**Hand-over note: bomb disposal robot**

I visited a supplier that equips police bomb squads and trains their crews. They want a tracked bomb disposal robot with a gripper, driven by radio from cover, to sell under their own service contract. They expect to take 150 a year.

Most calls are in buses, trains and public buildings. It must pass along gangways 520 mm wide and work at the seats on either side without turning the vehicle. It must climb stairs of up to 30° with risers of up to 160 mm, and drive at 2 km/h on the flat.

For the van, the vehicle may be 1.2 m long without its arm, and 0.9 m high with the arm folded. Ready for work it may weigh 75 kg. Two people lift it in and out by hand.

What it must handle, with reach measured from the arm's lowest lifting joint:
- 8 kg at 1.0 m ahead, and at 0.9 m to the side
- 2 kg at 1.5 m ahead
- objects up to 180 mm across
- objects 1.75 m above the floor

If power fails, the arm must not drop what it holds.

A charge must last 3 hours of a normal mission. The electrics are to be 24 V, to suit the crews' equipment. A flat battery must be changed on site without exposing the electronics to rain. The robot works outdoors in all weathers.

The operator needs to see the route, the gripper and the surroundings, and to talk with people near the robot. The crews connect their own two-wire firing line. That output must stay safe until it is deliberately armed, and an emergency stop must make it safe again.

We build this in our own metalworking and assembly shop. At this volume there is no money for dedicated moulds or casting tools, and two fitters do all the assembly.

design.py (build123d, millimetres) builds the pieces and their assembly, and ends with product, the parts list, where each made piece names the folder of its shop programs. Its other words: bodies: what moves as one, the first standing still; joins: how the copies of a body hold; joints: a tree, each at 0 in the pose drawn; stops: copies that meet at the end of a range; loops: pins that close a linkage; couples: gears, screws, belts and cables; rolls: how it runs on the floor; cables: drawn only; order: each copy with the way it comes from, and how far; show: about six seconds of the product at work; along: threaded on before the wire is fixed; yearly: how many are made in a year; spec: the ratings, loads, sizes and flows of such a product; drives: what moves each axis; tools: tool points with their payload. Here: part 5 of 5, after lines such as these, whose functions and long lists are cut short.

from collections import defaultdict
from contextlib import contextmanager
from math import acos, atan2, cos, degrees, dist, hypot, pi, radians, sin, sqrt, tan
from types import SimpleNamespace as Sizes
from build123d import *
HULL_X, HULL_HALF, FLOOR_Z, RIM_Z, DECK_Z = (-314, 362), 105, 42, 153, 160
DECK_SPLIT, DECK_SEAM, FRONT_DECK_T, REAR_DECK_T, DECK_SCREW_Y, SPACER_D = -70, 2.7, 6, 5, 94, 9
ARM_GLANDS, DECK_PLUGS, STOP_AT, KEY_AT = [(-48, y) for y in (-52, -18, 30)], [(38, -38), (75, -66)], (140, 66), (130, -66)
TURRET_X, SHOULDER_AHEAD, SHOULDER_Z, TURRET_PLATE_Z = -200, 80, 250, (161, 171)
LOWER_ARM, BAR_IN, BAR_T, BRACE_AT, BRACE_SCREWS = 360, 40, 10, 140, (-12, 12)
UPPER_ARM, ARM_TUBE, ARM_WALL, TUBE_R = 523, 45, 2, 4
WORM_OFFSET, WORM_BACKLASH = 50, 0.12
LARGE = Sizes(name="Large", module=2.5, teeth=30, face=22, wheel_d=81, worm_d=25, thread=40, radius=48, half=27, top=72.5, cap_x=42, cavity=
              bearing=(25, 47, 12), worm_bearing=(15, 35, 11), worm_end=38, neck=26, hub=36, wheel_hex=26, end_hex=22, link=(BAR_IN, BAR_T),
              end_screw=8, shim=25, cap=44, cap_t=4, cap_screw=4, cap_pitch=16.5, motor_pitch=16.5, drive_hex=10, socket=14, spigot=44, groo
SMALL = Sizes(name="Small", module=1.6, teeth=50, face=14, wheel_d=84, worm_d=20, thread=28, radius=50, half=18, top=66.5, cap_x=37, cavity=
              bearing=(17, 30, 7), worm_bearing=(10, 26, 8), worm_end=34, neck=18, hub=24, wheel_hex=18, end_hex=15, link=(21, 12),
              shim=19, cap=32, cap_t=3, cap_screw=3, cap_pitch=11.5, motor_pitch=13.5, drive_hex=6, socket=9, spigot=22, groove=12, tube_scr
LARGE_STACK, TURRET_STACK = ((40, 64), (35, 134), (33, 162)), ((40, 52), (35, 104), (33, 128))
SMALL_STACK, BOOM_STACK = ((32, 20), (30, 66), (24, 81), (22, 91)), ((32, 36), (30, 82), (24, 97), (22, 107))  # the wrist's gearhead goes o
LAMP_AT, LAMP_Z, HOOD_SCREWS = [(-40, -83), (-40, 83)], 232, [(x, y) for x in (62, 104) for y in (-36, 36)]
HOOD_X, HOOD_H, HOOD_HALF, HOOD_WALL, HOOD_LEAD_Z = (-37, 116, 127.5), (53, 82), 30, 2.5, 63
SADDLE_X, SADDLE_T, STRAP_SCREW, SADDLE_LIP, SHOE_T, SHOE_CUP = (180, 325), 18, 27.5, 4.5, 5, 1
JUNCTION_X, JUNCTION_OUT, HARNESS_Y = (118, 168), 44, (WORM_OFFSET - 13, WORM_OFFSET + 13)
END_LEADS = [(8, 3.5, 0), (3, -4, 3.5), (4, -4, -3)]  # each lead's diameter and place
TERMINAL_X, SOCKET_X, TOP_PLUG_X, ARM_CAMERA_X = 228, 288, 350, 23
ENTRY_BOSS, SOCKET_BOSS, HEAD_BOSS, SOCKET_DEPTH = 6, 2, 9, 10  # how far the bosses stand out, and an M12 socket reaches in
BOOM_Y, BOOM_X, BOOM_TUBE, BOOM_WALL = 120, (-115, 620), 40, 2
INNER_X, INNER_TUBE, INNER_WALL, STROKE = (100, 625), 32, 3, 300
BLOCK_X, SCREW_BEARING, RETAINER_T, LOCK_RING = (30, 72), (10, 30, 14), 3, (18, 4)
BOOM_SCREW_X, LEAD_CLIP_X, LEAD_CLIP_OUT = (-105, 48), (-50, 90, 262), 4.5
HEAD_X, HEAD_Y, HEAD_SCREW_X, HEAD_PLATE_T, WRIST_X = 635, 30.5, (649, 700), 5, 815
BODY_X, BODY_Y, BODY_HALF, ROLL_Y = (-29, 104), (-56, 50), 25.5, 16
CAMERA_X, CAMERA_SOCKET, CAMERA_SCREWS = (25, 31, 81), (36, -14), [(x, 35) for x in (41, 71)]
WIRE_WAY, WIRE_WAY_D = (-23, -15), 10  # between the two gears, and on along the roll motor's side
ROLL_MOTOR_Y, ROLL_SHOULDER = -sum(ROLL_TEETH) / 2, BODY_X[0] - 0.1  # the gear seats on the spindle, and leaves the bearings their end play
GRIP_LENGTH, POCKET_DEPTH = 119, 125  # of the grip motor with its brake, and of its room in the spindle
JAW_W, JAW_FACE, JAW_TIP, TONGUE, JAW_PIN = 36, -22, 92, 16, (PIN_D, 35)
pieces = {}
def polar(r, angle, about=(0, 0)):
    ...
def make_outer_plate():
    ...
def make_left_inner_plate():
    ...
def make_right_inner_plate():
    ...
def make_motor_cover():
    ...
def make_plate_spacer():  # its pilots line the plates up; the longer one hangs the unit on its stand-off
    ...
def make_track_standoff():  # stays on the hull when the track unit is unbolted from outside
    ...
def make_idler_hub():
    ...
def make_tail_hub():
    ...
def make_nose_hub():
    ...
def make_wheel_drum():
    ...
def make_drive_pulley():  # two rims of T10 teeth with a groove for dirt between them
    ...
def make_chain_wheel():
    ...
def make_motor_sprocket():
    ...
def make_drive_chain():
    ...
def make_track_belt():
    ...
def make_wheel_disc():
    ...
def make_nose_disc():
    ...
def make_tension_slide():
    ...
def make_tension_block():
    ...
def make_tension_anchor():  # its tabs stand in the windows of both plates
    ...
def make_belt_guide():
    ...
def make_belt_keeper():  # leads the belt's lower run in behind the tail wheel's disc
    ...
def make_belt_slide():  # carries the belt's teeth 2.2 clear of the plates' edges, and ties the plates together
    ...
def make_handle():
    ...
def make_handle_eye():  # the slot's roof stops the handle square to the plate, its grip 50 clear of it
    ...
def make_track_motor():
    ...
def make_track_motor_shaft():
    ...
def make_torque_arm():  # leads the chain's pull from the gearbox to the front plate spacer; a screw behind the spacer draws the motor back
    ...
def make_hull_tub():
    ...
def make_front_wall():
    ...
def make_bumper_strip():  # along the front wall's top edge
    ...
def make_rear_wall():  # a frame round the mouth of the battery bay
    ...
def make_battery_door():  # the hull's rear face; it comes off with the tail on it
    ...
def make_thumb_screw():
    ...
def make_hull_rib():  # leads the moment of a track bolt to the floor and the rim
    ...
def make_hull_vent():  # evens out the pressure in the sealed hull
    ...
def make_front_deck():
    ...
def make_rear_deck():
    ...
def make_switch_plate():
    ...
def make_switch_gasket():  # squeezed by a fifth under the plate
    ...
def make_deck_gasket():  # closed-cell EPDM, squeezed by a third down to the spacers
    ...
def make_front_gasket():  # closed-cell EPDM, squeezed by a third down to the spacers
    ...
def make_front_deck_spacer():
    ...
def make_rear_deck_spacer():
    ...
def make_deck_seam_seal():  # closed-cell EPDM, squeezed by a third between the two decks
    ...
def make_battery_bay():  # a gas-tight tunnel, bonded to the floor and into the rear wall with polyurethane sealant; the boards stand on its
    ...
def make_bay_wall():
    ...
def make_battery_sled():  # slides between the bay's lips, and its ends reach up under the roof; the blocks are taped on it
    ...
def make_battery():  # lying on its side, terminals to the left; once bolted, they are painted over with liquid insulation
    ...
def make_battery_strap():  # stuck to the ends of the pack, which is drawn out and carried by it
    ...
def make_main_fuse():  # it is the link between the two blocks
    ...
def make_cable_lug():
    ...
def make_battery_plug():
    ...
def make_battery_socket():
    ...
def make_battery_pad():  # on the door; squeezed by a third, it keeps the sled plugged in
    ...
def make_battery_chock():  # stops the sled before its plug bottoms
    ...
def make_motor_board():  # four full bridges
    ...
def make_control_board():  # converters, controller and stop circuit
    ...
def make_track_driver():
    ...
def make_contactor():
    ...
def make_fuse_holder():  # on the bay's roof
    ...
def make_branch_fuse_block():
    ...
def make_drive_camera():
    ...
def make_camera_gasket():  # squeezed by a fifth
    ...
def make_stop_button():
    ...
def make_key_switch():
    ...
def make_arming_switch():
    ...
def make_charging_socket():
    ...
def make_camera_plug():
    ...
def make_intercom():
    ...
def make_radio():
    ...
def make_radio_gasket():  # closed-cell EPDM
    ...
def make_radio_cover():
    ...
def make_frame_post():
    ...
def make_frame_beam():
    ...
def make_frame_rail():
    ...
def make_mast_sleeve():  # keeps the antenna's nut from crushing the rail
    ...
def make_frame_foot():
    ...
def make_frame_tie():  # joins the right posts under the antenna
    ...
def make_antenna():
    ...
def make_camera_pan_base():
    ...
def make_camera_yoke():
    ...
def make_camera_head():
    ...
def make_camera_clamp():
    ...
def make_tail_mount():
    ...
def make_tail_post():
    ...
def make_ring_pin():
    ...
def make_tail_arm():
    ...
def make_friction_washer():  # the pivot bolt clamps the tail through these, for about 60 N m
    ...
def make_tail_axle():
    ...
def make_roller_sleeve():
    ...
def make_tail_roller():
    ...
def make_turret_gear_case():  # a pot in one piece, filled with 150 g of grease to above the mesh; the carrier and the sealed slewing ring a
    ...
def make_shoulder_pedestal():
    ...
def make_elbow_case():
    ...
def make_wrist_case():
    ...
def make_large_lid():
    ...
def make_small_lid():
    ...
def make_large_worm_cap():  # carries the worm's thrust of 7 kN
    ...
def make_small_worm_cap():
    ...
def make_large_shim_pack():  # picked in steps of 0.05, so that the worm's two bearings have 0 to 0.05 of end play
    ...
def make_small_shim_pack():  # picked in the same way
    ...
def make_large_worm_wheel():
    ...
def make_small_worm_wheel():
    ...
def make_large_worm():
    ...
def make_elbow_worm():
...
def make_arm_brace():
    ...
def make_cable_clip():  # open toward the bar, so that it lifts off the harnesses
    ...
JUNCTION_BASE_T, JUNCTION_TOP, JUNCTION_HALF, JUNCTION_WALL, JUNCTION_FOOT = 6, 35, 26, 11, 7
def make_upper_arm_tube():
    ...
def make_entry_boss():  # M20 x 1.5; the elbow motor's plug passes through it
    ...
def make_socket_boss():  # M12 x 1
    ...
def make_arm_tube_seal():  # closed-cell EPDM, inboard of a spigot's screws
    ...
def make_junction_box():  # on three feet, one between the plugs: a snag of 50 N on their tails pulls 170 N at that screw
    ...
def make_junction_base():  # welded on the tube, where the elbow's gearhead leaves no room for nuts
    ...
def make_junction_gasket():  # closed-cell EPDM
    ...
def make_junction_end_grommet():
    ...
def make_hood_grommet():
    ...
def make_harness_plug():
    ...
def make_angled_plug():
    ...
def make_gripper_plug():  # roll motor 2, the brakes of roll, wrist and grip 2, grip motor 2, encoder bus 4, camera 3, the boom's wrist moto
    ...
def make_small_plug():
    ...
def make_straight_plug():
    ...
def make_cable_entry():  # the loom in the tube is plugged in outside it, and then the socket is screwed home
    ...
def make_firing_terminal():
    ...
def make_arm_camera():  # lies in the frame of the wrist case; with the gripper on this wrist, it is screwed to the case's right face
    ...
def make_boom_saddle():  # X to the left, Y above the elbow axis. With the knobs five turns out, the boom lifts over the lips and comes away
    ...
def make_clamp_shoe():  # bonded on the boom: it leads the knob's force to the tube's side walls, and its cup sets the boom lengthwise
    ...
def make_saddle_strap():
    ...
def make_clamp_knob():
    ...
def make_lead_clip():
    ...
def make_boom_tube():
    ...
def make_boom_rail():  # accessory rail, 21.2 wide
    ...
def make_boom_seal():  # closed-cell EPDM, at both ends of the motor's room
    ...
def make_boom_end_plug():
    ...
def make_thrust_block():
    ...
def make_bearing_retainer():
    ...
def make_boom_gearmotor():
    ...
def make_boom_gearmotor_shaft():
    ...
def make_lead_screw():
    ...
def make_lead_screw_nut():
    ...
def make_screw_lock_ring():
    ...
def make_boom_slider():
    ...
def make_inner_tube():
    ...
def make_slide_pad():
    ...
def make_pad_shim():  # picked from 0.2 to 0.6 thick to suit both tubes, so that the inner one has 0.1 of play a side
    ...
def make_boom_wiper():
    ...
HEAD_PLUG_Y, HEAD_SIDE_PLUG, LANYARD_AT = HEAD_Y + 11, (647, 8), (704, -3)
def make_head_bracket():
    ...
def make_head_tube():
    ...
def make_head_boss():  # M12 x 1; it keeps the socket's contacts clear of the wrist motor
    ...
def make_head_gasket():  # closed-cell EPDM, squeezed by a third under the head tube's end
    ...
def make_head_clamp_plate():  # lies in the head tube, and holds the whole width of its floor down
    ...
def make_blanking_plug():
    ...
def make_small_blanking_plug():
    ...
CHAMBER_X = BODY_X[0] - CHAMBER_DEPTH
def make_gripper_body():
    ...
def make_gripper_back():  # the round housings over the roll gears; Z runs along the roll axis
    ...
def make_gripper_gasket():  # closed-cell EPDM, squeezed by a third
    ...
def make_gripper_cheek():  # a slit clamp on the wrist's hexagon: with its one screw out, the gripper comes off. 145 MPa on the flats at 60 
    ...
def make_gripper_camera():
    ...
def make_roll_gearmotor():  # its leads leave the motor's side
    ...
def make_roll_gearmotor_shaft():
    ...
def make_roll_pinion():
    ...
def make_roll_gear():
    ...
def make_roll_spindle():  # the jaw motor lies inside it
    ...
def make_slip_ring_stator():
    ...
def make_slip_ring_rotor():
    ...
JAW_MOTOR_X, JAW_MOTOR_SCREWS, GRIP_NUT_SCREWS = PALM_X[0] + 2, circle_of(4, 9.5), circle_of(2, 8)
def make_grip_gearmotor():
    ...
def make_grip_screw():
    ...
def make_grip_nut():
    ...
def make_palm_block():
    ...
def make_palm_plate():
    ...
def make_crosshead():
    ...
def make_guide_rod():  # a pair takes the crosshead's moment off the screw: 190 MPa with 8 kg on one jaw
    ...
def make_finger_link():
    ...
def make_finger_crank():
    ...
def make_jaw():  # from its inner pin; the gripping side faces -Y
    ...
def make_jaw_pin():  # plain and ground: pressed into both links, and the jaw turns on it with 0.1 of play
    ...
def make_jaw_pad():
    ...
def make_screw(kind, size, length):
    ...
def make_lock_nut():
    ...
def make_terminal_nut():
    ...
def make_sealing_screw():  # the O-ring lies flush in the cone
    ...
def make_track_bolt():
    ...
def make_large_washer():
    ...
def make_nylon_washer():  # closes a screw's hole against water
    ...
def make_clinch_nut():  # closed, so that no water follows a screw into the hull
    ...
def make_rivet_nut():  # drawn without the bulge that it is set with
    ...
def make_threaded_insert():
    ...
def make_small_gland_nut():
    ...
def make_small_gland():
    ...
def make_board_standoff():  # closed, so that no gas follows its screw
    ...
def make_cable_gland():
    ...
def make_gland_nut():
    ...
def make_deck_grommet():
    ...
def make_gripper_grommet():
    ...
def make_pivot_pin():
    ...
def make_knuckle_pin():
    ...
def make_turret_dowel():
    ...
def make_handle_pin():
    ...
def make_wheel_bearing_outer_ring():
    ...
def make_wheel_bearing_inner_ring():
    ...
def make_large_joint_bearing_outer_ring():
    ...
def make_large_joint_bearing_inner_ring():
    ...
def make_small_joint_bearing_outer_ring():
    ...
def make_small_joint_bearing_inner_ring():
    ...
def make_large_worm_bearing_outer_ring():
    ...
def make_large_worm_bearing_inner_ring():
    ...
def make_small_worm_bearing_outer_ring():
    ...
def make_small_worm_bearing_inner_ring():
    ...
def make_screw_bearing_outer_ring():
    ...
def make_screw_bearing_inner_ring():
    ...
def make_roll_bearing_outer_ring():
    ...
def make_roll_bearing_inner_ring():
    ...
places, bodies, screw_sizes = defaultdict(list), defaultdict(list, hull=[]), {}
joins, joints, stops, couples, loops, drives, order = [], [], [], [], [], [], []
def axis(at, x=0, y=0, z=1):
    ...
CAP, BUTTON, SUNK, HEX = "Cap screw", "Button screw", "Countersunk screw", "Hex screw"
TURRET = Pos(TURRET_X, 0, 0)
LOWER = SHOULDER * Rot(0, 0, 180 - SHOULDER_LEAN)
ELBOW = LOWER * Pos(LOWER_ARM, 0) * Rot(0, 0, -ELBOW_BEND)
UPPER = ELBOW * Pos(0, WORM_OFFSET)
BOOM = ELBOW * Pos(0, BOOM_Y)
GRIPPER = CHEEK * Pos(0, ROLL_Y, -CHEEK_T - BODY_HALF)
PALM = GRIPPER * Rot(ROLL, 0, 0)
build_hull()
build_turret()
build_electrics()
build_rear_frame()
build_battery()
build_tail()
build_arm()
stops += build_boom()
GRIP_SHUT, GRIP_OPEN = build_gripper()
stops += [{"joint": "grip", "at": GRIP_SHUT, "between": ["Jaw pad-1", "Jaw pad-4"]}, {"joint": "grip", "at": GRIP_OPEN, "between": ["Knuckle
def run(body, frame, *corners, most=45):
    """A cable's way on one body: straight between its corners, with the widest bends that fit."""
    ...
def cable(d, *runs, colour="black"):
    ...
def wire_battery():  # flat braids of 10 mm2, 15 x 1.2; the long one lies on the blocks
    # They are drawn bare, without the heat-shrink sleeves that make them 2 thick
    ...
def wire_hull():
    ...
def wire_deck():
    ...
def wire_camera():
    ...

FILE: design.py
def wire_arm():
    plate, upper, clip = TURRET * Pos(0, 0, TURRET_PLATE_Z[1]), "upper arm", -BAR_IN - BAR_T - 8.5
    # Free loops over the deck pay out as the turret turns and the shoulder leans ahead
    gland = lambda k, top, *on: run("hull", Pos(), (*ARM_GLANDS[k], DECK_Z - REAR_DECK_T), (*ARM_GLANDS[k], top), *on)
    slack = gland(1, 240, (40, -24, 244), (40, -104, 232), (-40, -104, 222)), gland(0, 218, (56, -52, 216), (56, -108, 206), (-50, -108, 208))
    cable(8, gland(2, 250, (-40, 90, 246), (36, 80, 236), (36, 2, 234), (-20, 2, 234)),
          run("turret", plate, (126, 0, HOOD_LEAD_Z), (102, 0, HOOD_LEAD_Z), (86, 0, 46)))
    for (x, y), s in zip(LAMP_AT, (-1, 1)):
        cable(4, run("turret", plate, (x + 48, y, 27), (x + 48, y, 6), (92, s * 72, 10), (96, s * 52, HOOD_LEAD_Z), (96, s * 12, HOOD_LEAD_Z), (88, s * 3, 46)))
    loops = ([(-38, HARNESS_Y[0], -42), (-56, -22, -56), (-12, -52, clip)], [(-52, HARNESS_Y[1], -42), (-82, -28, -56), (-18, -72, clip)])
    for k, (y, side) in enumerate(zip(HARNESS_Y, CLIP_WAYS)):
        cable(9, slack[k], run("turret", plate, (60, -56 - 16 * k, 50 + 8 * k), (22, -45 - 11 * k, 52), (8, -45 - 11 * k, 52)), run("lower arm", LOWER, (50, side, clip - 3), (110, side, clip), (CLIP_X + 60, side, clip)),
              run(upper, ELBOW, *loops[k][::-1], (JUNCTION_X[0] - 92, y, -JUNCTION_OUT)))
    through = [[(x, y, z - JUNCTION_OUT) for x in (JUNCTION_X[0] + JUNCTION_WALL + 16, SADDLE_X[0] + 18)] for _, y, z in END_LEADS]
    for (splice, _), y in ((through[0], HARNESS_Y[1]), *[(way, HARNESS_Y[0]) for way in through]):
        cable(2, run(upper, UPPER, *[(JUNCTION_X[0] + x, y - WORM_OFFSET, -JUNCTION_OUT) for x in (8, JUNCTION_WALL + 2)], splice))
    entry, out = -ARM_TUBE / 2 - ENTRY_BOSS, ARM_TUBE / 2 + SOCKET_BOSS - SOCKET_DEPTH
    cable(8, run(upper, UPPER, *through[0], (245, 3.5, -JUNCTION_OUT), (264, 0, entry - 10), (SOCKET_X - 18, 0, entry - 10)))
    cable(3, run(upper, UPPER, *through[1], (TERMINAL_X - 11, -6, -34)))
    cable(4, run(upper, UPPER, *through[2], (252, -14, -48), (295, -52, -44), (392, -54, -44), (440, -2, -43), (UPPER_ARM - ARM_CAMERA_X - 18, 0, -43), most=70))
    header = lambda y: ((SOCKET_X, y, entry + 12), (SOCKET_X, y, 0))
    cable(5, run(upper, UPPER, *header(0), (LARGE.radius + LARGE.spigot + LARGE_STACK[-1][1], 0, 0)))
    cable(4, run(upper, UPPER, *header(-5), (UPPER_ARM - SMALL.radius - SMALL.spigot - SMALL_STACK[-1][1], -5, 0)))
    cable(4, run(upper, UPPER, *header(0), (TOP_PLUG_X, 0, 0), (TOP_PLUG_X, out, 0)))
    cable(4, run(upper, UPPER, header(3)[0], (SOCKET_X, 3, out)))


def wire_boom():
    upper, drop, under = "upper arm", WORM_OFFSET - BOOM_Y, -BOOM_TUBE / 2 - LEAD_CLIP_OUT
    out = ARM_TUBE / 2 + SOCKET_BOSS + 16  # both leads unplug from the arm, and pass outside the saddles
    cable(4, run(upper, BOOM, (SOCKET_X - 34, drop, out), (160, drop, out), (130, under - 6, 22), (116, under, 0), (-90, under, 0), (-108, -58, 0), (BOOM_X[0] - 19, -58, 0), (BOOM_X[0] - 19, -34, 0)))
    cable(4, run(upper, BOOM, (BOOM_X[0] - 3 + SOCKET_DEPTH, 0, 0), (BLOCK_X[0] - BOOM_STACK[-1][1], 0, 0)))
    start, pitch, r, middle = 376, 12, 18, (-8, 43)  # coiled on the far side to take up the stroke
    coil = [[upper, (BOOM * Pos(start + pitch * k / 4, *polar(r, 90 * k, middle))).position, axis(BOOM, pitch / (2 * pi), *polar(r, 90 * k + 90)).normalized()] for k in range(2, 40)]
    x = LEAD_CLIP_X[-1]
    cable(6, run(upper, BOOM, (TOP_PLUG_X + 34, drop + out, 0), (424, drop + out, 0), (424, drop + out - 6, -38), (405, drop - 48, -37), (x, drop - 48, -58), (x, under, -56), (x, under, 64),
                 (start + 3.5, middle[0] - r, 68), (start + 5.5, middle[0] - r, 48), most=50), coil, run(upper, BOOM, (start + 128, 22, 26), (start + 131, 25, 25)),
          run("inner boom", BOOM, (INNER_X[1] - 60, HEAD_PLUG_Y, 0), (INNER_X[1] - 46, HEAD_PLUG_Y, 0)), colour="#8d8a80")
    inlet = (HEAD_X - 2, HEAD_PLUG_Y, 0)
    cable(3, run("inner boom", BOOM, inlet, (WRIST_X - SMALL.radius - SMALL.spigot - SMALL_STACK[-1][1], HEAD_PLUG_Y - 2, 0)))
    x, y, z = HEAD_SIDE_PLUG[0], HEAD_Y + HEAD_SIDE_PLUG[1], -ARM_TUBE / 2 - HEAD_BOSS
    cable(4, run("inner boom", BOOM, inlet, (x, y, 0), (x, y, z + SOCKET_DEPTH)))
    tail = run("inner boom", BOOM, (x, y - 34, z - 16), (x, y - 38, z - 16))
    y, z = WIRE_WAY
    cable(5, tail, run("gripper", GRIPPER, (-140, -76, 22), (-124, -92, 34), (-84, -92, z), (-84, y, z), (CHAMBER_X, y, z), most=25))  # long enough for either wrist
    plug = CAMERA_X[0] - 11.5, CAMERA_SOCKET[0] - 20, CAMERA_SOCKET[1] - BODY_HALF
    cable(3, tail, run("gripper", GRIPPER, (-138, -70, 18), (-122, -86, 28), (-50, -74, -26), (plug[0], -40, plug[2]), plug))
    cable(2.5, run("gripper", GRIPPER, (CHAMBER_X + 1.5, y, z), (CHAMBER_X + 2, -13, -9)))
    cable(3, run("gripper", GRIPPER, (CHAMBER_X, y, z), (BODY_X[0] + 55, y, z), (BODY_X[0] + 70, ROLL_MOTOR_Y + 8.5, -10)))
    cable(3, run("palm", PALM, (CHAMBER_X + 3, 0, 0), (JAW_MOTOR_X - GRIP_LENGTH, 0, 0)))


# Rails
#   24 V battery, 70 A: two 12.8 V 24 Ah lithium blocks with the main fuse between them, through the pack's plug and 10 mm2 leads to the contactor (100 A) and the branch fuses.
#     Both tracks at their peak take 66 A. Every other fuse lies in the deck's hatch, under the radio cover
#   24 V charge, 5 A: from the charging socket through its own fuse and a diode, so that its pins are dead
#   24 V drives, 70 A: from the contactor to the track driver (2 x 45 A, limited to 33 A), and through a 15 A fuse to each motor board
#   24 V control, 4 A: from its branch fuse through the key switch to the control board; it makes 3 x 12 V, 2 A (radio, intercom and drive camera; pan-tilt camera;
#     lamps and arm cameras); each board makes its own 5 V for its controller
#   12 V encoders: from each motor board through a resettable fuse of 1.1 A (0.8 A at 60 C); the arm's six encoders of 1 W take 0.5 A
# Stop button: in series with the contactor's coil and the arming switch. It cuts the drive rail, the spring brakes fall on, and the terminal is made safe
# Firing terminal: a screened pair of its own, cut off and shorted by a relay until the arming switch has been on for 60 s and two controllers both have the
#   operator's command. The key and the stop button drop that relay at once: diodes keep the store from feeding its coil
# Track motors (15 A, 33 A peak: 1.2 N m an ampere at the pulley), their brakes and encoders: track driver; one lead each through a gland in the hull's side
# Turret motor (3.3 A), brake, encoder: front motor board, channel 1; leads inside the hull
# Shoulder motor (5 A), brake, encoder: front motor board, channel 4; with the lamps, the turret lead through the right deck gland
# Telescope (1.7 A) and idle wrist (2.5 A): front motor board, channels 2 and 3; power harness, junction box, cable entry; the telescope on through its own socket. Their brakes share the elbow's pair of poles
# Elbow (5 A, on doubled poles) and roll (0.9 A) with their brakes, wrist (2.5 A), grip (1.2 A): rear motor board; power harness, junction box, cable entry, and from
#   the socket on the arm's top the coiled lead and the wrist loop; the grip motor and its brake through the slip ring. The brakes of wrist and grip share the roll's pair of poles. With the boom off, the gripper's lead goes into that socket
# Arm encoders, arm and gripper cameras: signal harness, and on in the same leads
# Video and sound: drive, arm and gripper cameras and the intercom through the control board to the radio; the pan-tilt camera by a lead of its own
# RS-485, each biased and terminated at its master, and terminated in its last unit: radio; pan-tilt camera; drives (control board, both motor boards, track driver,
#   in a chain); turret and shoulder encoders (front motor board); arm encoders (rear motor board)
cables = []
wire_battery()
wire_hull()
wire_deck()
wire_camera()
wire_arm()
wire_boom()


def copies(name, part):
    return [at * part for at in places[name]]


if __name__ == "__main__":
    assembly = Compound(children=[
        *copies("Outer plate", make_outer_plate()),  # Outer plate
        *copies("Left inner plate", make_left_inner_plate()),  # Left inner plate
        *copies("Right inner plate", make_right_inner_plate()),  # Right inner plate
        *copies("Motor cover", make_motor_cover()),  # Motor cover
        *copies("Plate spacer", make_plate_spacer()),  # Plate spacer
        *copies("Track standoff", make_track_standoff()),  # Track standoff
        *copies("Idler hub", make_idler_hub()),  # Idler hub
        *copies("Tail hub", make_tail_hub()),  # Tail hub
        *copies("Nose hub", make_nose_hub()),  # Nose hub
        *copies("Wheel drum", make_wheel_drum()),  # Wheel drum
        *copies("Drive pulley", make_drive_pulley()),  # Drive pulley
        *copies("Chain wheel", make_chain_wheel()),  # Chain wheel
        *copies("Motor sprocket", make_motor_sprocket()),  # Motor sprocket
        *copies("Drive chain", make_drive_chain()),  # Drive chain
        *copies("Track belt", make_track_belt()),  # Track belt
        *copies("Wheel disc", make_wheel_disc()),  # Wheel disc
        *copies("Nose disc", make_nose_disc()),  # Nose disc
        *copies("Tension slide", make_tension_slide()),  # Tension slide
        *copies("Tension block", make_tension_block()),  # Tension block
        *copies("Tension anchor", make_tension_anchor()),  # Tension anchor
        *copies("Belt guide", make_belt_guide()),  # Belt guide
        *copies("Belt keeper", make_belt_keeper()),  # Belt keeper
        *copies("Belt slide", make_belt_slide()),  # Belt slide
        *copies("Handle", make_handle()),  # Handle
        *copies("Handle eye", make_handle_eye()),  # Handle eye
        *copies("Track motor", make_track_motor()),  # Track motor
        *copies("Track motor shaft", make_track_motor_shaft()),  # Track motor shaft
        *copies("Torque arm", make_torque_arm()),  # Torque arm
        *copies("Hull tub", make_hull_tub()),  # Hull tub
        *copies("Front wall", make_front_wall()),  # Front wall
        *copies("Bumper strip", make_bumper_strip()),  # Bumper strip
        *copies("Rear wall", make_rear_wall()),  # Rear wall
        *copies("Battery door", make_battery_door()),  # Battery door
        *copies("Thumb screw", make_thumb_screw()),  # Thumb screw
        *copies("Hull rib", make_hull_rib()),  # Hull rib
        *copies("Hull vent", make_hull_vent()),  # Hull vent
        *copies("Front deck", make_front_deck()),  # Front deck
        *copies("Rear deck", make_rear_deck()),  # Rear deck
        *copies("Switch plate", make_switch_plate()),  # Switch plate
        *copies("Switch gasket", make_switch_gasket()),  # Switch gasket
        *copies("Deck gasket", make_deck_gasket()),  # Deck gasket
        *copies("Front gasket", make_front_gasket()),  # Front gasket
        *copies("Front deck spacer", make_front_deck_spacer()),  # Front deck spacer
        *copies("Rear deck spacer", make_rear_deck_spacer()),  # Rear deck spacer
        *copies("Deck seam seal", make_deck_seam_seal()),  # Deck seam seal
        *copies("Battery bay", make_battery_bay()),  # Battery bay
        *copies("Bay wall", make_bay_wall()),  # Bay wall
        *copies("Battery sled", make_battery_sled()),  # Battery sled
        *copies("Battery", make_battery()),  # Battery
        *copies("Battery strap", make_battery_strap()),  # Battery strap
        *copies("Main fuse", make_main_fuse()),  # Main fuse
        *copies("Cable lug", make_cable_lug()),  # Cable lug
        *copies("Battery plug", make_battery_plug()),  # Battery plug
        *copies("Battery socket", make_battery_socket()),  # Battery socket
        *copies("Battery pad", make_battery_pad()),  # Battery pad
        *copies("Battery chock", make_battery_chock()),  # Battery chock
        *copies("Motor board", make_motor_board()),  # Motor board
        *copies("Control board", make_control_board()),  # Control board
        *copies("Track driver", make_track_driver()),  # Track driver
        *copies("Contactor", make_contactor()),  # Contactor
        *copies("Fuse holder", make_fuse_holder()),  # Fuse holder
        *copies("Branch fuse block", make_branch_fuse_block()),  # Branch fuse block
        *copies("Drive camera", make_drive_camera()),  # Drive camera
        *copies("Camera gasket", make_camera_gasket()),  # Camera gasket
        *copies("Stop button", make_stop_button()),  # Stop button
        *copies("Key switch", make_key_switch()),  # Key switch
        *copies("Arming switch", make_arming_switch()),  # Arming switch
        *copies("Charging socket", make_charging_socket()),  # Charging socket
        *copies("Camera plug", make_camera_plug()),  # Camera plug
        *copies("Intercom", make_intercom()),  # Intercom
        *copies("Radio", make_radio()),  # Radio
        *copies("Radio gasket", make_radio_gasket()),  # Radio gasket
        *copies("Radio cover", make_radio_cover()),  # Radio cover
        *copies("Frame post", make_frame_post()),  # Frame post
        *copies("Frame beam", make_frame_beam()),  # Frame beam
        *copies("Frame rail", make_frame_rail()),  # Frame rail
        *copies("Mast sleeve", make_mast_sleeve()),  # Mast sleeve
        *copies("Frame foot", make_frame_foot()),  # Frame foot
        *copies("Frame tie", make_frame_tie()),  # Frame tie
        *copies("Antenna", make_antenna()),  # Antenna
        *copies("Camera pan base", make_camera_pan_base()),  # Camera pan base
        *copies("Camera yoke", make_camera_yoke()),  # Camera yoke
        *copies("Camera head", make_camera_head()),  # Camera head
        *copies("Camera clamp", make_camera_clamp()),  # Camera clamp
        *copies("Tail mount", make_tail_mount()),  # Tail mount
        *copies("Tail post", make_tail_post()),  # Tail post
        *copies("Ring pin", make_ring_pin()),  # Ring pin
        *copies("Tail arm", make_tail_arm()),  # Tail arm
        *copies("Friction washer", make_friction_washer()),  # Friction washer
        *copies("Tail axle", make_tail_axle()),  # Tail axle
        *copies("Roller sleeve", make_roller_sleeve()),  # Roller sleeve
        *copies("Tail roller", make_tail_roller()),  # Tail roller
        *copies("Turret gear case", make_turret_gear_case()),  # Turret gear case
        *copies("Shoulder pedestal", make_shoulder_pedestal()),  # Shoulder pedestal
        *copies("Elbow case", make_elbow_case()),  # Elbow case
        *copies("Wrist case", make_wrist_case()),  # Wrist case
        *copies("Large lid", make_large_lid()),  # Large lid
        *copies("Small lid", make_small_lid()),  # Small lid
        *copies("Large worm cap", make_large_worm_cap()),  # Large worm cap
        *copies("Small worm cap", make_small_worm_cap()),  # Small worm cap
        *copies("Large shim pack", make_large_shim_pack()),  # Large shim pack
        *copies("Small shim pack", make_small_shim_pack()),  # Small shim pack
        *copies("Large worm wheel", make_large_worm_wheel()),  # Large worm wheel
        *copies("Small worm wheel", make_small_worm_wheel()),  # Small worm wheel
        *copies("Large worm", make_large_worm()),  # Large worm
        *copies("Elbow worm", make_elbow_worm()),  # Elbow worm
        *copies("Small worm", make_small_worm()),  # Small worm
        *copies("Large shaft", make_large_shaft()),  # Large shaft
        *copies("Small shaft", make_small_shaft()),  # Small shaft
        *copies("Arm collar", make_arm_collar()),  # Arm collar
        *copies("End washer", make_end_washer()),  # End washer
        *copies("Large gearmotor", make_large_gearmotor()),  # Large gearmotor
        *copies("Large gearmotor shaft", make_large_gearmotor_shaft()),  # Large gearmotor shaft
        *copies("Turret gearmotor", make_turret_gearmotor()),  # Turret gearmotor
        *copies("Turret gearmotor shaft", make_turret_gearmotor_shaft()),  # Turret gearmotor shaft
        *copies("Small gearmotor", make_small_gearmotor()),  # Small gearmotor
        *copies("Small gearmotor shaft", make_small_gearmotor_shaft()),  # Small gearmotor shaft
        *copies("Slewing bearing outer ring", make_slewing_bearing_outer_ring()),  # Slewing bearing outer ring
        *copies("Slewing bearing inner ring", make_slewing_bearing_inner_ring()),  # Slewing bearing inner ring
        *copies("Turret carrier", make_turret_carrier()),  # Turret carrier
        *copies("Turret seal", make_turret_seal()),  # Turret seal
        *copies("Turret spindle", make_turret_spindle()),  # Turret spindle
        *copies("Inner spindle seal", make_inner_spindle_seal()),  # Inner spindle seal
        *copies("Outer spindle seal", make_outer_spindle_seal()),  # Outer spindle seal
        *copies("Turret plate", make_turret_plate()),  # Turret plate
        *copies("Motor hood", make_motor_hood()),  # Motor hood
        *copies("Work lamp", make_work_lamp()),  # Work lamp
        *copies("Lower arm bar", make_lower_arm_bar()),  # Lower arm bar
        *copies("Arm brace", make_arm_brace()),  # Arm brace
        *copies("Cable clip", make_cable_clip()),  # Cable clip
        *copies("Upper arm tube", make_upper_arm_tube()),  # Upper arm tube
        *copies("Entry boss", make_entry_boss()),  # Entry boss
        *copies("Socket boss", make_socket_boss()),  # Socket boss
        *copies("Arm tube seal", make_arm_tube_seal()),  # Arm tube seal
        *copies("Junction box", make_junction_box()),  # Junction box
        *copies("Junction base", make_junction_base()),  # Junction base
        *copies("Junction gasket", make_junction_gasket()),  # Junction gasket
        *copies("Junction end grommet", make_junction_end_grommet()),  # Junction end grommet
        *copies("Hood grommet", make_hood_grommet()),  # Hood grommet
        *copies("Harness plug", make_harness_plug()),  # Harness plug
        *copies("Angled plug", make_angled_plug()),  # Angled plug
        *copies("Gripper plug", make_gripper_plug()),  # Gripper plug
        *copies("Small plug", make_small_plug()),  # Small plug
        *copies("Straight plug", make_straight_plug()),  # Straight plug
        *copies("Cable entry", make_cable_entry()),  # Cable entry
        *copies("Firing terminal", make_firing_terminal()),  # Firing terminal
        *copies("Arm camera", make_arm_camera()),  # Arm camera
        *copies("Boom saddle", make_boom_saddle()),  # Boom saddle
        *copies("Clamp shoe", make_clamp_shoe()),  # Clamp shoe
        *copies("Saddle strap", make_saddle_strap()),  # Saddle strap
        *copies("Clamp knob", make_clamp_knob()),  # Clamp knob
        *copies("Lead clip", make_lead_clip()),  # Lead clip
        *copies("Boom tube", make_boom_tube()),  # Boom tube
        *copies("Boom rail", make_boom_rail()),  # Boom rail
        *copies("Boom seal", make_boom_seal()),  # Boom seal
        *copies("Boom end plug", make_boom_end_plug()),  # Boom end plug
        *copies("Thrust block", make_thrust_block()),  # Thrust block
        *copies("Bearing retainer", make_bearing_retainer()),  # Bearing retainer
        *copies("Boom gearmotor", make_boom_gearmotor()),  # Boom gearmotor
        *copies("Boom gearmotor shaft", make_boom_gearmotor_shaft()),  # Boom gearmotor shaft
        *copies("Lead screw", make_lead_screw()),  # Lead screw
        *copies("Lead screw nut", make_lead_screw_nut()),  # Lead screw nut
        *copies("Screw lock ring", make_screw_lock_ring()),  # Screw lock ring
        *copies("Boom slider", make_boom_slider()),  # Boom slider
        *copies("Inner tube", make_inner_tube()),  # Inner tube
        *copies("Slide pad", make_slide_pad()),  # Slide pad
        *copies("Pad shim", make_pad_shim()),  # Pad shim
        *copies("Boom wiper", make_boom_wiper()),  # Boom wiper
        *copies("Head bracket", make_head_bracket()),  # Head bracket
        *copies("Head tube", make_head_tube()),  # Head tube
        *copies("Head boss", make_head_boss()),  # Head boss
        *copies("Head gasket", make_head_gasket()),  # Head gasket
        *copies("Head clamp plate", make_head_clamp_plate()),  # Head clamp plate
        *copies("Blanking plug", make_blanking_plug()),  # Blanking plug
        *copies("Small blanking plug", make_small_blanking_plug()),  # Small blanking plug
        *copies("Gripper body", make_gripper_body()),  # Gripper body
        *copies("Gripper back", make_gripper_back()),  # Gripper back
        *copies("Gripper gasket", make_gripper_gasket()),  # Gripper gasket
        *copies("Gripper cheek", make_gripper_cheek()),  # Gripper cheek
        *copies("Gripper camera", make_gripper_camera()),  # Gripper camera
        *copies("Roll gearmotor", make_roll_gearmotor()),  # Roll gearmotor
        *copies("Roll gearmotor shaft", make_roll_gearmotor_shaft()),  # Roll gearmotor shaft
        *copies("Roll pinion", make_roll_pinion()),  # Roll pinion
        *copies("Roll gear", make_roll_gear()),  # Roll gear
        *copies("Roll spindle", make_roll_spindle()),  # Roll spindle
        *copies("Slip ring stator", make_slip_ring_stator()),  # Slip ring stator
        *copies("Slip ring rotor", make_slip_ring_rotor()),  # Slip ring rotor
        *copies("Grip gearmotor", make_grip_gearmotor()),  # Grip gearmotor
        *copies("Grip screw", make_grip_screw()),  # Grip screw
        *copies("Grip nut", make_grip_nut()),  # Grip nut
        *copies("Palm block", make_palm_block()),  # Palm block
        *copies("Palm plate", make_palm_plate()),  # Palm plate
        *copies("Crosshead", make_crosshead()),  # Crosshead
        *copies("Guide rod", make_guide_rod()),  # Guide rod
        *copies("Finger link", make_finger_link()),  # Finger link
        *copies("Finger crank", make_finger_crank()),  # Finger crank
        *copies("Jaw", make_jaw()),  # Jaw
        *copies("Jaw pin", make_jaw_pin()),  # Jaw pin
        *copies("Jaw pad", make_jaw_pad()),  # Jaw pad
        *copies("Lock nut", make_lock_nut()),  # Lock nut
        *copies("Terminal nut", make_terminal_nut()),  # Terminal nut
        *copies("Sealing screw", make_sealing_screw()),  # Sealing screw
        *copies("Track bolt", make_track_bolt()),  # Track bolt
        *copies("Large washer", make_large_washer()),  # Large washer
        *copies("Nylon washer", make_nylon_washer()),  # Nylon washer
        *copies("Clinch nut", make_clinch_nut()),  # Clinch nut
        *copies("Rivet nut", make_rivet_nut()),  # Rivet nut
        *copies("Threaded insert", make_threaded_insert()),  # Threaded insert
        *copies("Small gland nut", make_small_gland_nut()),  # Small gland nut
        *copies("Small gland", make_small_gland()),  # Small gland
        *copies("Board standoff", make_board_standoff()),  # Board standoff
        *copies("Cable gland", make_cable_gland()),  # Cable gland
        *copies("Gland nut", make_gland_nut()),  # Gland nut
        *copies("Deck grommet", make_deck_grommet()),  # Deck grommet
        *copies("Gripper grommet", make_gripper_grommet()),  # Gripper grommet
        *copies("Pivot pin", make_pivot_pin()),  # Pivot pin
        *copies("Knuckle pin", make_knuckle_pin()),  # Knuckle pin
        *copies("Turret dowel", make_turret_dowel()),  # Turret dowel
        *copies("Handle pin", make_handle_pin()),  # Handle pin
        *copies("Wheel bearing outer ring", make_wheel_bearing_outer_ring()),  # Wheel bearing outer ring
        *copies("Wheel bearing inner ring", make_wheel_bearing_inner_ring()),  # Wheel bearing inner ring
        *copies("Large joint bearing outer ring", make_large_joint_bearing_outer_ring()),  # Large joint bearing outer ring
        *copies("Large joint bearing inner ring", make_large_joint_bearing_inner_ring()),  # Large joint bearing inner ring
        *copies("Small joint bearing outer ring", make_small_joint_bearing_outer_ring()),  # Small joint bearing outer ring
        *copies("Small joint bearing inner ring", make_small_joint_bearing_inner_ring()),  # Small joint bearing inner ring
        *copies("Large worm bearing outer ring", make_large_worm_bearing_outer_ring()),  # Large worm bearing outer ring
        *copies("Large worm bearing inner ring", make_large_worm_bearing_inner_ring()),  # Large worm bearing inner ring
        *copies("Small worm bearing outer ring", make_small_worm_bearing_outer_ring()),  # Small worm bearing outer ring
        *copies("Small worm bearing inner ring", make_small_worm_bearing_inner_ring()),  # Small worm bearing inner ring
        *copies("Screw bearing outer ring", make_screw_bearing_outer_ring()),  # Screw bearing outer ring
        *copies("Screw bearing inner ring", make_screw_bearing_inner_ring()),  # Screw bearing inner ring
        *copies("Roll bearing outer ring", make_roll_bearing_outer_ring()),  # Roll bearing outer ring
        *copies("Roll bearing inner ring", make_roll_bearing_inner_ring()),  # Roll bearing inner ring
        *copies("Button screw M3x5 with nylon locking patch", make_screw(BUTTON, 3, 5)),  # Button screw M3x5 with nylon locking patch
        *copies("Button screw M3x6 with nylon locking patch", make_screw(BUTTON, 3, 6)),  # Button screw M3x6 with nylon locking patch
        *copies("Button screw M3x8 with nylon locking patch", make_screw(BUTTON, 3, 8)),  # Button screw M3x8 with nylon locking patch
        *copies("Button screw M3x10 with nylon locking patch", make_screw(BUTTON, 3, 10)),  # Button screw M3x10 with nylon locking patch
        *copies("Button screw M3x14 with nylon locking patch", make_screw(BUTTON, 3, 14)),  # Button screw M3x14 with nylon locking patch
        *copies("Button screw M3x20 with nylon locking patch", make_screw(BUTTON, 3, 20)),  # Button screw M3x20 with nylon locking patch
        *copies("Button screw M4x6 with nylon locking patch", make_screw(BUTTON, 4, 6)),  # Button screw M4x6 with nylon locking patch
        *copies("Button screw M4x8 with nylon locking patch", make_screw(BUTTON, 4, 8)),  # Button screw M4x8 with nylon locking patch
        *copies("Button screw M4x10 with nylon locking patch", make_screw(BUTTON, 4, 10)),  # Button screw M4x10 with nylon locking patch
        *copies("Button screw M4x12 with nylon locking patch", make_screw(BUTTON, 4, 12)),  # Button screw M4x12 with nylon locking patch
        *copies("Button screw M4x16 with nylon locking patch", make_screw(BUTTON, 4, 16)),  # Button screw M4x16 with nylon locking patch
        *copies("Button screw M4x35 with nylon locking patch", make_screw(BUTTON, 4, 35)),  # Button screw M4x35 with nylon locking patch
        *copies("Button screw M5x10 with nylon locking patch", make_screw(BUTTON, 5, 10)),  # Button screw M5x10 with nylon locking patch

        *copies("Button screw M5x12 with nylon locking patch", make_screw(BUTTON, 5, 12)),  # Button screw M5x12 with nylon locking patch
        *copies("Button screw M5x12", make_screw(BUTTON, 5, 12)),  # Button screw M5x12
        *copies("Button screw M5x14 with nylon locking patch", make_screw(BUTTON, 5, 14)),  # Button screw M5x14 with nylon locking patch
        *copies("Button screw M5x16 with nylon locking patch", make_screw(BUTTON, 5, 16)),  # Button screw M5x16 with nylon locking patch
        *copies("Button screw M5x18 with nylon locking patch", make_screw(BUTTON, 5, 18)),  # Button screw M5x18 with nylon locking patch
        *copies("Button screw M5x20 with nylon locking patch", make_screw(BUTTON, 5, 20)),  # Button screw M5x20 with nylon locking patch
        *copies("Button screw M6x12 with nylon locking patch", make_screw(BUTTON, 6, 12)),  # Button screw M6x12 with nylon locking patch
        *copies("Button screw M8x16 with nylon locking patch", make_screw(BUTTON, 8, 16)),  # Button screw M8x16 with nylon locking patch
        *copies("Button screw M8x40 with nylon locking patch", make_screw(BUTTON, 8, 40)),  # Button screw M8x40 with nylon locking patch
        *copies("Cap screw M3x10 with nylon locking patch", make_screw(CAP, 3, 10)),  # Cap screw M3x10 with nylon locking patch
        *copies("Cap screw M3x55 with nylon locking patch", make_screw(CAP, 3, 55)),  # Cap screw M3x55 with nylon locking patch
        *copies("Cap screw M4x25 with nylon locking patch", make_screw(CAP, 4, 25)),  # Cap screw M4x25 with nylon locking patch
        *copies("Cap screw M4x30 with nylon locking patch", make_screw(CAP, 4, 30)),  # Cap screw M4x30 with nylon locking patch
        *copies("Cap screw M5x16 with nylon locking patch", make_screw(CAP, 5, 16)),  # Cap screw M5x16 with nylon locking patch
        *copies("Cap screw M5x20 with nylon locking patch", make_screw(CAP, 5, 20)),  # Cap screw M5x20 with nylon locking patch
        *copies("Cap screw M6x25 with nylon locking patch", make_screw(CAP, 6, 25)),  # Cap screw M6x25 with nylon locking patch
        *copies("Cap screw M6x30", make_screw(CAP, 6, 30)),  # Cap screw M6x30
        *copies("Countersunk screw M3x6 with nylon locking patch", make_screw(SUNK, 3, 6)),  # Countersunk screw M3x6 with nylon locking patch
        *copies("Countersunk screw M3x8 with nylon locking patch", make_screw(SUNK, 3, 8)),  # Countersunk screw M3x8 with nylon locking patch
        *copies("Countersunk screw M3x10 with nylon locking patch", make_screw(SUNK, 3, 10)),  # Countersunk screw M3x10 with nylon locking patch
        *copies("Countersunk screw M4x10 with nylon locking patch", make_screw(SUNK, 4, 10)),  # Countersunk screw M4x10 with nylon locking patch
        *copies("Countersunk screw M4x12 with nylon locking patch", make_screw(SUNK, 4, 12)),  # Countersunk screw M4x12 with nylon locking patch
        *copies("Countersunk screw M4x20 with nylon locking patch", make_screw(SUNK, 4, 20)),  # Countersunk screw M4x20 with nylon locking patch
        *copies("Countersunk screw M5x14 with nylon locking patch", make_screw(SUNK, 5, 14)),  # Countersunk screw M5x14 with nylon locking patch
        *copies("Countersunk screw M5x16 with nylon locking patch", make_screw(SUNK, 5, 16)),  # Countersunk screw M5x16 with nylon locking patch
        *copies("Countersunk screw M5x20 with nylon locking patch", make_screw(SUNK, 5, 20)),  # Countersunk screw M5x20 with nylon locking patch
        *copies("Countersunk screw M6x16 with nylon locking patch", make_screw(SUNK, 6, 16)),  # Countersunk screw M6x16 with nylon locking patch
        *copies("Countersunk screw M6x20 with nylon locking patch", make_screw(SUNK, 6, 20)),  # Countersunk screw M6x20 with nylon locking patch
        *copies("Hex screw M6x16 with nylon locking patch", make_screw(HEX, 6, 16)),  # Hex screw M6x16 with nylon locking patch
        *copies("Hex screw M8x20 with nylon locking patch", make_screw(HEX, 8, 20)),  # Hex screw M8x20 with nylon locking patch
        *copies("Hex screw M8x40 with nylon locking patch", make_screw(HEX, 8, 40)),  # Hex screw M8x40 with nylon locking patch
        *copies("Hex screw M8x110", make_screw(HEX, 8, 110)),  # Hex screw M8x110
    ])

product = {
    "name": "Tracked bomb disposal robot",
    "yearly": 150,
    "pieces": pieces,
    "bodies": bodies,
    "joins": joins,
    "joints": joints,
    "stops": stops,
    "loops": loops,
    "couples": couples,
    "drives": drives,
    # Load chart, by reach from the shoulder, with the tipping load in brackets. Within 45 degrees of ahead: 8 kg to 1.2 m (10), 2 kg at 1.7 m (2.5). To the side:
    # 8 kg to 1.05 m (10), 3 kg at 1.35 m (4), and no further. The controller keeps to it by the encoders and the tilt sensor, and runs the telescope out before
    # it leans the lower arm ahead: leaning first, 8 kg tip the robot at 1.0 m ahead and 0.85 m aside
    "tools": [{"on": "Jaw-2", "at": (places["Jaw"][1] * Pos(50, JAW_FACE + 8)).position, "payload_kg": 8}],
    "rolls": {"along": [-1, 0, 0], "wheels": []},
    "cables": cables,
    "order": order,
    "show": [
        {"move": {"roll": 300, "left track": 300, "right track": 300, "camera pan": -25}, "seconds": 1.2},
        {"move": {"shoulder": 72, "elbow": 26, "wrist": -10, "wrist roll": 60, "grip": GRIP_OPEN, "camera tilt": -20, "camera pan": 0}, "seconds": 1.8},
        {"move": {"telescope": 160, "elbow": 31}, "seconds": 0.8},
        {"move": {"grip": -4}, "seconds": 0.6},
        {"move": {"shoulder": 35, "elbow": 35, "wrist": 0, "telescope": 0, "turret": 35, "camera pan": 30, "camera tilt": 0}, "seconds": 1.6},
        {"move": {"shoulder": 0, "elbow": 0, "turret": 0, "camera pan": 0, "roll": 0, "left track": 0, "right track": 0}, "seconds": 1.5},
    ],
    # Mass: 56.5 kg for the robot, and an estimate of 5 kg for the extension boom with its wrist. Watts: an estimate of the mean over a mission
    "spec": {"grams": 61500, "volts": 24, "watts": 110, "run_hours": 3, "use": "vehicle, outdoor"},
}
